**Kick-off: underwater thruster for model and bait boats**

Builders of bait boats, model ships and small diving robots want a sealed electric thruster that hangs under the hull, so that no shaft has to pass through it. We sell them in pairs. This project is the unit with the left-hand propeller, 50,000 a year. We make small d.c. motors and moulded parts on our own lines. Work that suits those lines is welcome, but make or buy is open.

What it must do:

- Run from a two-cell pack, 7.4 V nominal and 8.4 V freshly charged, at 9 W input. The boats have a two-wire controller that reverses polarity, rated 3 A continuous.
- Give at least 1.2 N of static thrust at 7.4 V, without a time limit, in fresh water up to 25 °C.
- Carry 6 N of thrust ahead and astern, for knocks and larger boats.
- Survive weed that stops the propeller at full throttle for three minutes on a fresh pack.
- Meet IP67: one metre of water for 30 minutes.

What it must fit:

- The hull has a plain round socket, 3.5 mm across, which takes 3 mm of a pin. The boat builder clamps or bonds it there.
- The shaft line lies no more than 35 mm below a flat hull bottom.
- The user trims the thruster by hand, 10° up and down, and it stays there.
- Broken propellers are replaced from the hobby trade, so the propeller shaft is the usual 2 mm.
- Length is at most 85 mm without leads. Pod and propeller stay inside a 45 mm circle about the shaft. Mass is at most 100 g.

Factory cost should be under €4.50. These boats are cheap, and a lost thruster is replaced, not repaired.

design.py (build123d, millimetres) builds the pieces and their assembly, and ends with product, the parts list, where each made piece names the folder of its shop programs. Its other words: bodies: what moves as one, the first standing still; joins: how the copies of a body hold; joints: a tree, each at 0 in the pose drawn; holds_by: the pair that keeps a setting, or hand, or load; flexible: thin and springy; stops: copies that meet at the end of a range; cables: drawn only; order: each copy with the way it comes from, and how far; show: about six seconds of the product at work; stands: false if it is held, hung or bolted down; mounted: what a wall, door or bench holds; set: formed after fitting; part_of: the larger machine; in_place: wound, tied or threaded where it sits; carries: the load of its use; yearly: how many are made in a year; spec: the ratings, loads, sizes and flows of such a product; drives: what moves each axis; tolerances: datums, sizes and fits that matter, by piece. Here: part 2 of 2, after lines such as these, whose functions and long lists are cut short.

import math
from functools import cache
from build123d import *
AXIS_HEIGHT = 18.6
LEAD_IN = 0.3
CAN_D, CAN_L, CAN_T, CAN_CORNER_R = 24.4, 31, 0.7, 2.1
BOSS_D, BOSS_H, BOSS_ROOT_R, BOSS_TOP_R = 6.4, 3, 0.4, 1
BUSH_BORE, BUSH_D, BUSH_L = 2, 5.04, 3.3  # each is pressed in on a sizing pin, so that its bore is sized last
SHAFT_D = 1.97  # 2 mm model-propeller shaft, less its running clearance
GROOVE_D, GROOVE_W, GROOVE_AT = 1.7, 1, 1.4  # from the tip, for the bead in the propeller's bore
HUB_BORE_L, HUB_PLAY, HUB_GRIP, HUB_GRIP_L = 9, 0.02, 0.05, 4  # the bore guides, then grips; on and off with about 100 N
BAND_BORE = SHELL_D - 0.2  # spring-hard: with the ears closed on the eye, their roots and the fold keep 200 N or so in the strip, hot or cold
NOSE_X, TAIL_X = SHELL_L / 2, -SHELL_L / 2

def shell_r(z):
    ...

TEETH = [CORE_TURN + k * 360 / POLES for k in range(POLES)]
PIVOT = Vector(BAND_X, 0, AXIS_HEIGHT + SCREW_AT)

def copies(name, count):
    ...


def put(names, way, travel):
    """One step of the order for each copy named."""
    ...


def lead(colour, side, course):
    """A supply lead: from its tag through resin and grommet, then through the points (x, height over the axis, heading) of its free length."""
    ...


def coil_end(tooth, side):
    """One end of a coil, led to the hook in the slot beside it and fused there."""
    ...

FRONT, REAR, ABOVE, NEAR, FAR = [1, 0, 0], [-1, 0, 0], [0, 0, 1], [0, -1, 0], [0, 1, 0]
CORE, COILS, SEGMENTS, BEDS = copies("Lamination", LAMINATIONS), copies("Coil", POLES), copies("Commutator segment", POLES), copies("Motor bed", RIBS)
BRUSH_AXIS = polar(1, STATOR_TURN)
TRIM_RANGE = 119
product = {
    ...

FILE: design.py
    "joins": [
        ["Band-1", "Shell-1", "clamp"],
        ["Shaft seal-1", "Shell-1", "press"],
        *[[bed, wall, "glue"] for bed in BEDS for wall in ("Motor can-1", "Shell-1")],
        ["Rear closure-1", "Shell-1", "glue"],
        ["Potting-1", "Shell-1", "glue"],
        ["Potting-1", "Rear closure-1", "glue"],
        ["Grommet-1", "Rear closure-1", "snap"],
        ["Barrier disc-1", "End plate-1", "glue"],
        ["Bush-1", "Motor can-1", "press"],
        ["Bush-2", "End plate-1", "press"],
        *[[magnet, "Motor can-1", "glue"] for magnet in copies("Magnet", 2)],
        ["Motor can-1", "End plate-1", "stake"],  # four rim tabs are folded over the plate
        *[join for k in (1, 2) for join in (
            [f"Terminal-{k}", "Brush holder-1", "stake"],
            [f"Brush leaf-{k}", f"Terminal-{k}", "solder"],
            [f"Brush-{k}", f"Brush leaf-{k}", "solder"],
            ["Capacitor-1", f"Terminal-{k}", "solder"])],
        *[[name, "Shaft-1", "press"] for name in (*CORE, "Spacer-1", "Propeller-1")],  # the propeller's bead also snaps into the groove
        *[[a, b, "press"] for a, b in zip(CORE, CORE[1:])],
        ["Commutator hub-1", "Shaft-1", "glue"],  # once wound, the rotor is varnished, its track skimmed and the whole balanced, which no step shows
        *[[coil, insulator, "tie"] for coil in COILS for insulator in copies("Core insulator", 2)],
        *[["Varistor ring-1", segment, "solder"] for segment in SEGMENTS],
    ],
    "joints": [
        {"name": "trim", "type": "hinge", "on": "mount", "moves": "pod", "at": list(PIVOT), "axis": FAR, "range": [-TRIM_RANGE, TRIM_RANGE], "holds_by": ["Band-1", "Mounting pin-1"]},
        {"name": "propeller", "type": "hinge", "on": "pod", "moves": "rotor", "at": [0, 0, AXIS_HEIGHT], "axis": FRONT},
    ],
    "stops": [{"joint": "trim", "at": end, "between": ["Shell-1", "Mounting pin-1"]} for end in (-TRIM_RANGE, TRIM_RANGE)],
    # Held still in water of 20 C at 7.4 V, it gives 1.5 N at 1,900 rpm and 1.2 A without a pause. With 15 K/W from copper to water, the winding settles at 110 C and the can at 50 C.
    # It runs without a pause from 3 to 9 V (150 C), and for a minute at 12 V.
    "drives": [{"joint": "propeller", "by": ["Magnet-1", "Lamination-15"], "rated": 0.012, "peak": 0.024, "speed": 5800 * 6, "brake": False}],
    # One rail: 7.4 V from a two-cell pack, 1.2 A running and 2.2 A starting, through the boat's reversible speed controller, behind its main switch and a 2 A slow fuse.
    # The fuse guards leads and pack. The winding's own resistance guards the motor: held by weed, it falls to 1.4 A and settles at 175 C, under its class, with the can at 70 C.
    # Motor: red 22 AWG lead, Terminal-2, leaf, brush, segments and the three coils in delta, brush, leaf, Terminal-1, black lead. The capacitor bridges the terminals, the varistor the segments.
    # There is no brake, encoder or sensor. The leads are 250 long and end stripped and tinned; their first 60 are drawn
    "cables": [
        lead("black", 1, [(-30.5, 7, 98), (-31.5, 20, 95), (-37.7, 32, 137), (-49.5, 38.3, 160)]),
        lead("red", -1, [(-32, 5, 110), (-34.2, 17.7, 96), (-38, 28, 135), (-50, 30.7, 186)]),
        *[coil_end(tooth, side) for tooth in TEETH for side in (1, -1)],
    ],
    "order": [
        {"group": "core", "steps": [{"put": CORE[:1]}, *put(CORE[1:], FRONT, 2)]},  # stacked and locked in the stamping die, which delivers the core in one piece
        {"group": "commutator", "steps": [{"put": ["Commutator hub-1", *SEGMENTS]}]},
        {"group": "rotor", "steps": [
            {"put": ["Shaft-1"]},
            *put("@core", REAR, 32),  # in one stroke, from a nest, until the shaft's end meets the nest's stop
            *put("Core insulator-1", FRONT, 35),
            *put(["Core insulator-2", "@commutator"], REAR, 18),
            *[{"put": [coil], "in_place": "wound"} for coil in COILS],
            *put("Varistor ring-1", REAR, 10),  # soldered on once the coils' ends are fused, since it covers the backs of the hooks
            *put("Thrust washer-2", REAR, 8)]},
        *[{"group": f"brush arm {k}", "steps": [
            {"put": [f"Terminal-{k}"]},
            *put(f"Brush leaf-{k}", [0, 0, -side], 4),
            *put(f"Brush-{k}", [0, -side * BRUSH_AXIS.X, -side * BRUSH_AXIS.Y], 2)]} for k, side in ((1, 1), (2, -1))],
        {"group": "end cap", "steps": [
            {"put": ["End plate-1"]},
            *put(["Thrust pad-1", "Bush-2", "Brush holder-1", "@brush arm 1", "@brush arm 2"], FRONT, 14)]},
        {"group": "stator", "steps": [
            {"put": ["Motor can-1"]},
            *put(["Bush-1", "Magnet-1", "Magnet-2", "Magnet spring-1"], REAR, 38)]},
        {"group": "armature", "steps": [
            {"put": ["@rotor"]},
            *put("Spacer-1", FRONT, 35),  # to the depths measured on this stator and this end cap, with the shaft's end on an anvil
            *put("Thrust washer-1", FRONT, 30),
            *put("@end cap", REAR, 12)]},  # a fork spreads the brushes meanwhile
        {"group": "motor", "steps": [
            {"put": ["@stator"]},
            *put("@armature", REAR, 60),
            *put("Barrier disc-1", REAR, 12),
            *put("Capacitor-1", FAR, 12)]},  # the leads are soldered on with it, already threaded through the loose grommet and closure
        {"put": ["Shell-1"]},
        *put(["Shaft seal-1", "Backing washer-1"], REAR, 52),
        {"put": ["Grease-1"], "in_place": "poured"},  # dosed from a nozzle
        {"put": BEDS, "in_place": "poured"},  # the paste is laid in as six beads, which the can spreads
        *put("@motor", REAR, 70),
        *put("Propeller-1", FRONT, 14),  # the shaft's end bears on the thrust pad, and the rear boss on an anvil
        {"put": ["Potting-1"], "in_place": "poured"},
        *put("Rear closure-1", REAR, 10),  # into the wet resin; the air leaves by the open gland
        *put("Grommet-1", REAR, 8),  # once the resin has set and holds the leads
        *put("Band-1", REAR, 36),
        *put("Mounting pin-1", ABOVE, 14),
        *put("Clamp screw-1", NEAR, 14),
        *put("Clamp nut-1", FAR, 8),
    ],
    "show": [
        {"move": {"propeller": 1440}, "seconds": 2, "steady": True},
        {"move": {"trim": -15}, "seconds": 0.7},
        {"move": {"propeller": 2520}, "seconds": 1.3, "steady": True},
        {"move": {"trim": 0}, "seconds": 0.7},
        {"move": {"propeller": 1440}, "seconds": 1.3, "steady": True},
    ],
    "stands": False,
    "mounted": ["Mounting pin-1"],
    "part_of": "radio-controlled model boat",
    "carries": [{"on": ["Propeller-1"], "newtons": 6, "way": way} for way in (REAR, FRONT)],
    # What grips by its size alone is held closer than the general tolerances: the bushes in their bosses, the band on the shell, and the hub on the shaft.
    "tolerances": {
        **{cup: {"features": [{"at": [BOSS_D / 2 - CAN_T, 0, BOSS_H / 2], "size": [-0.02, 0.015]}]} for cup in ("Motor can", "End plate")},  # sized in the last stroke, gauged after plating
        "Bush": {"features": [{"at": [BUSH_D / 2, 0, BUSH_L / 2], "size": [-0.011, 0.011]}]},
        "Shell": {"features": [{"at": [shell_r(z), 0, z], "size": [-0.085, 0.085]} for z in (TAIL_X / 2, NOSE_X / 2)]},
        "Band": {"features": [{"at": [BAND_BORE / 2, 0, 0], "size": [-0.035, 0.035]}]},  # gauged with its ears closed on an eye
        "Propeller": {"features": [{"at": [-(SHAFT_D - HUB_GRIP) / 2, 0, z], "size": [-0.032, 0.032]} for z in (HUB_BORE_L - HUB_GRIP_L + LEAD_IN, HUB_BORE_L - GROOVE_AT / 2)]},
    },
    "spec": {"size": [76, None, None], "grams": 80, "volts": 7.4, "watts": 9, "ip": 67},
}
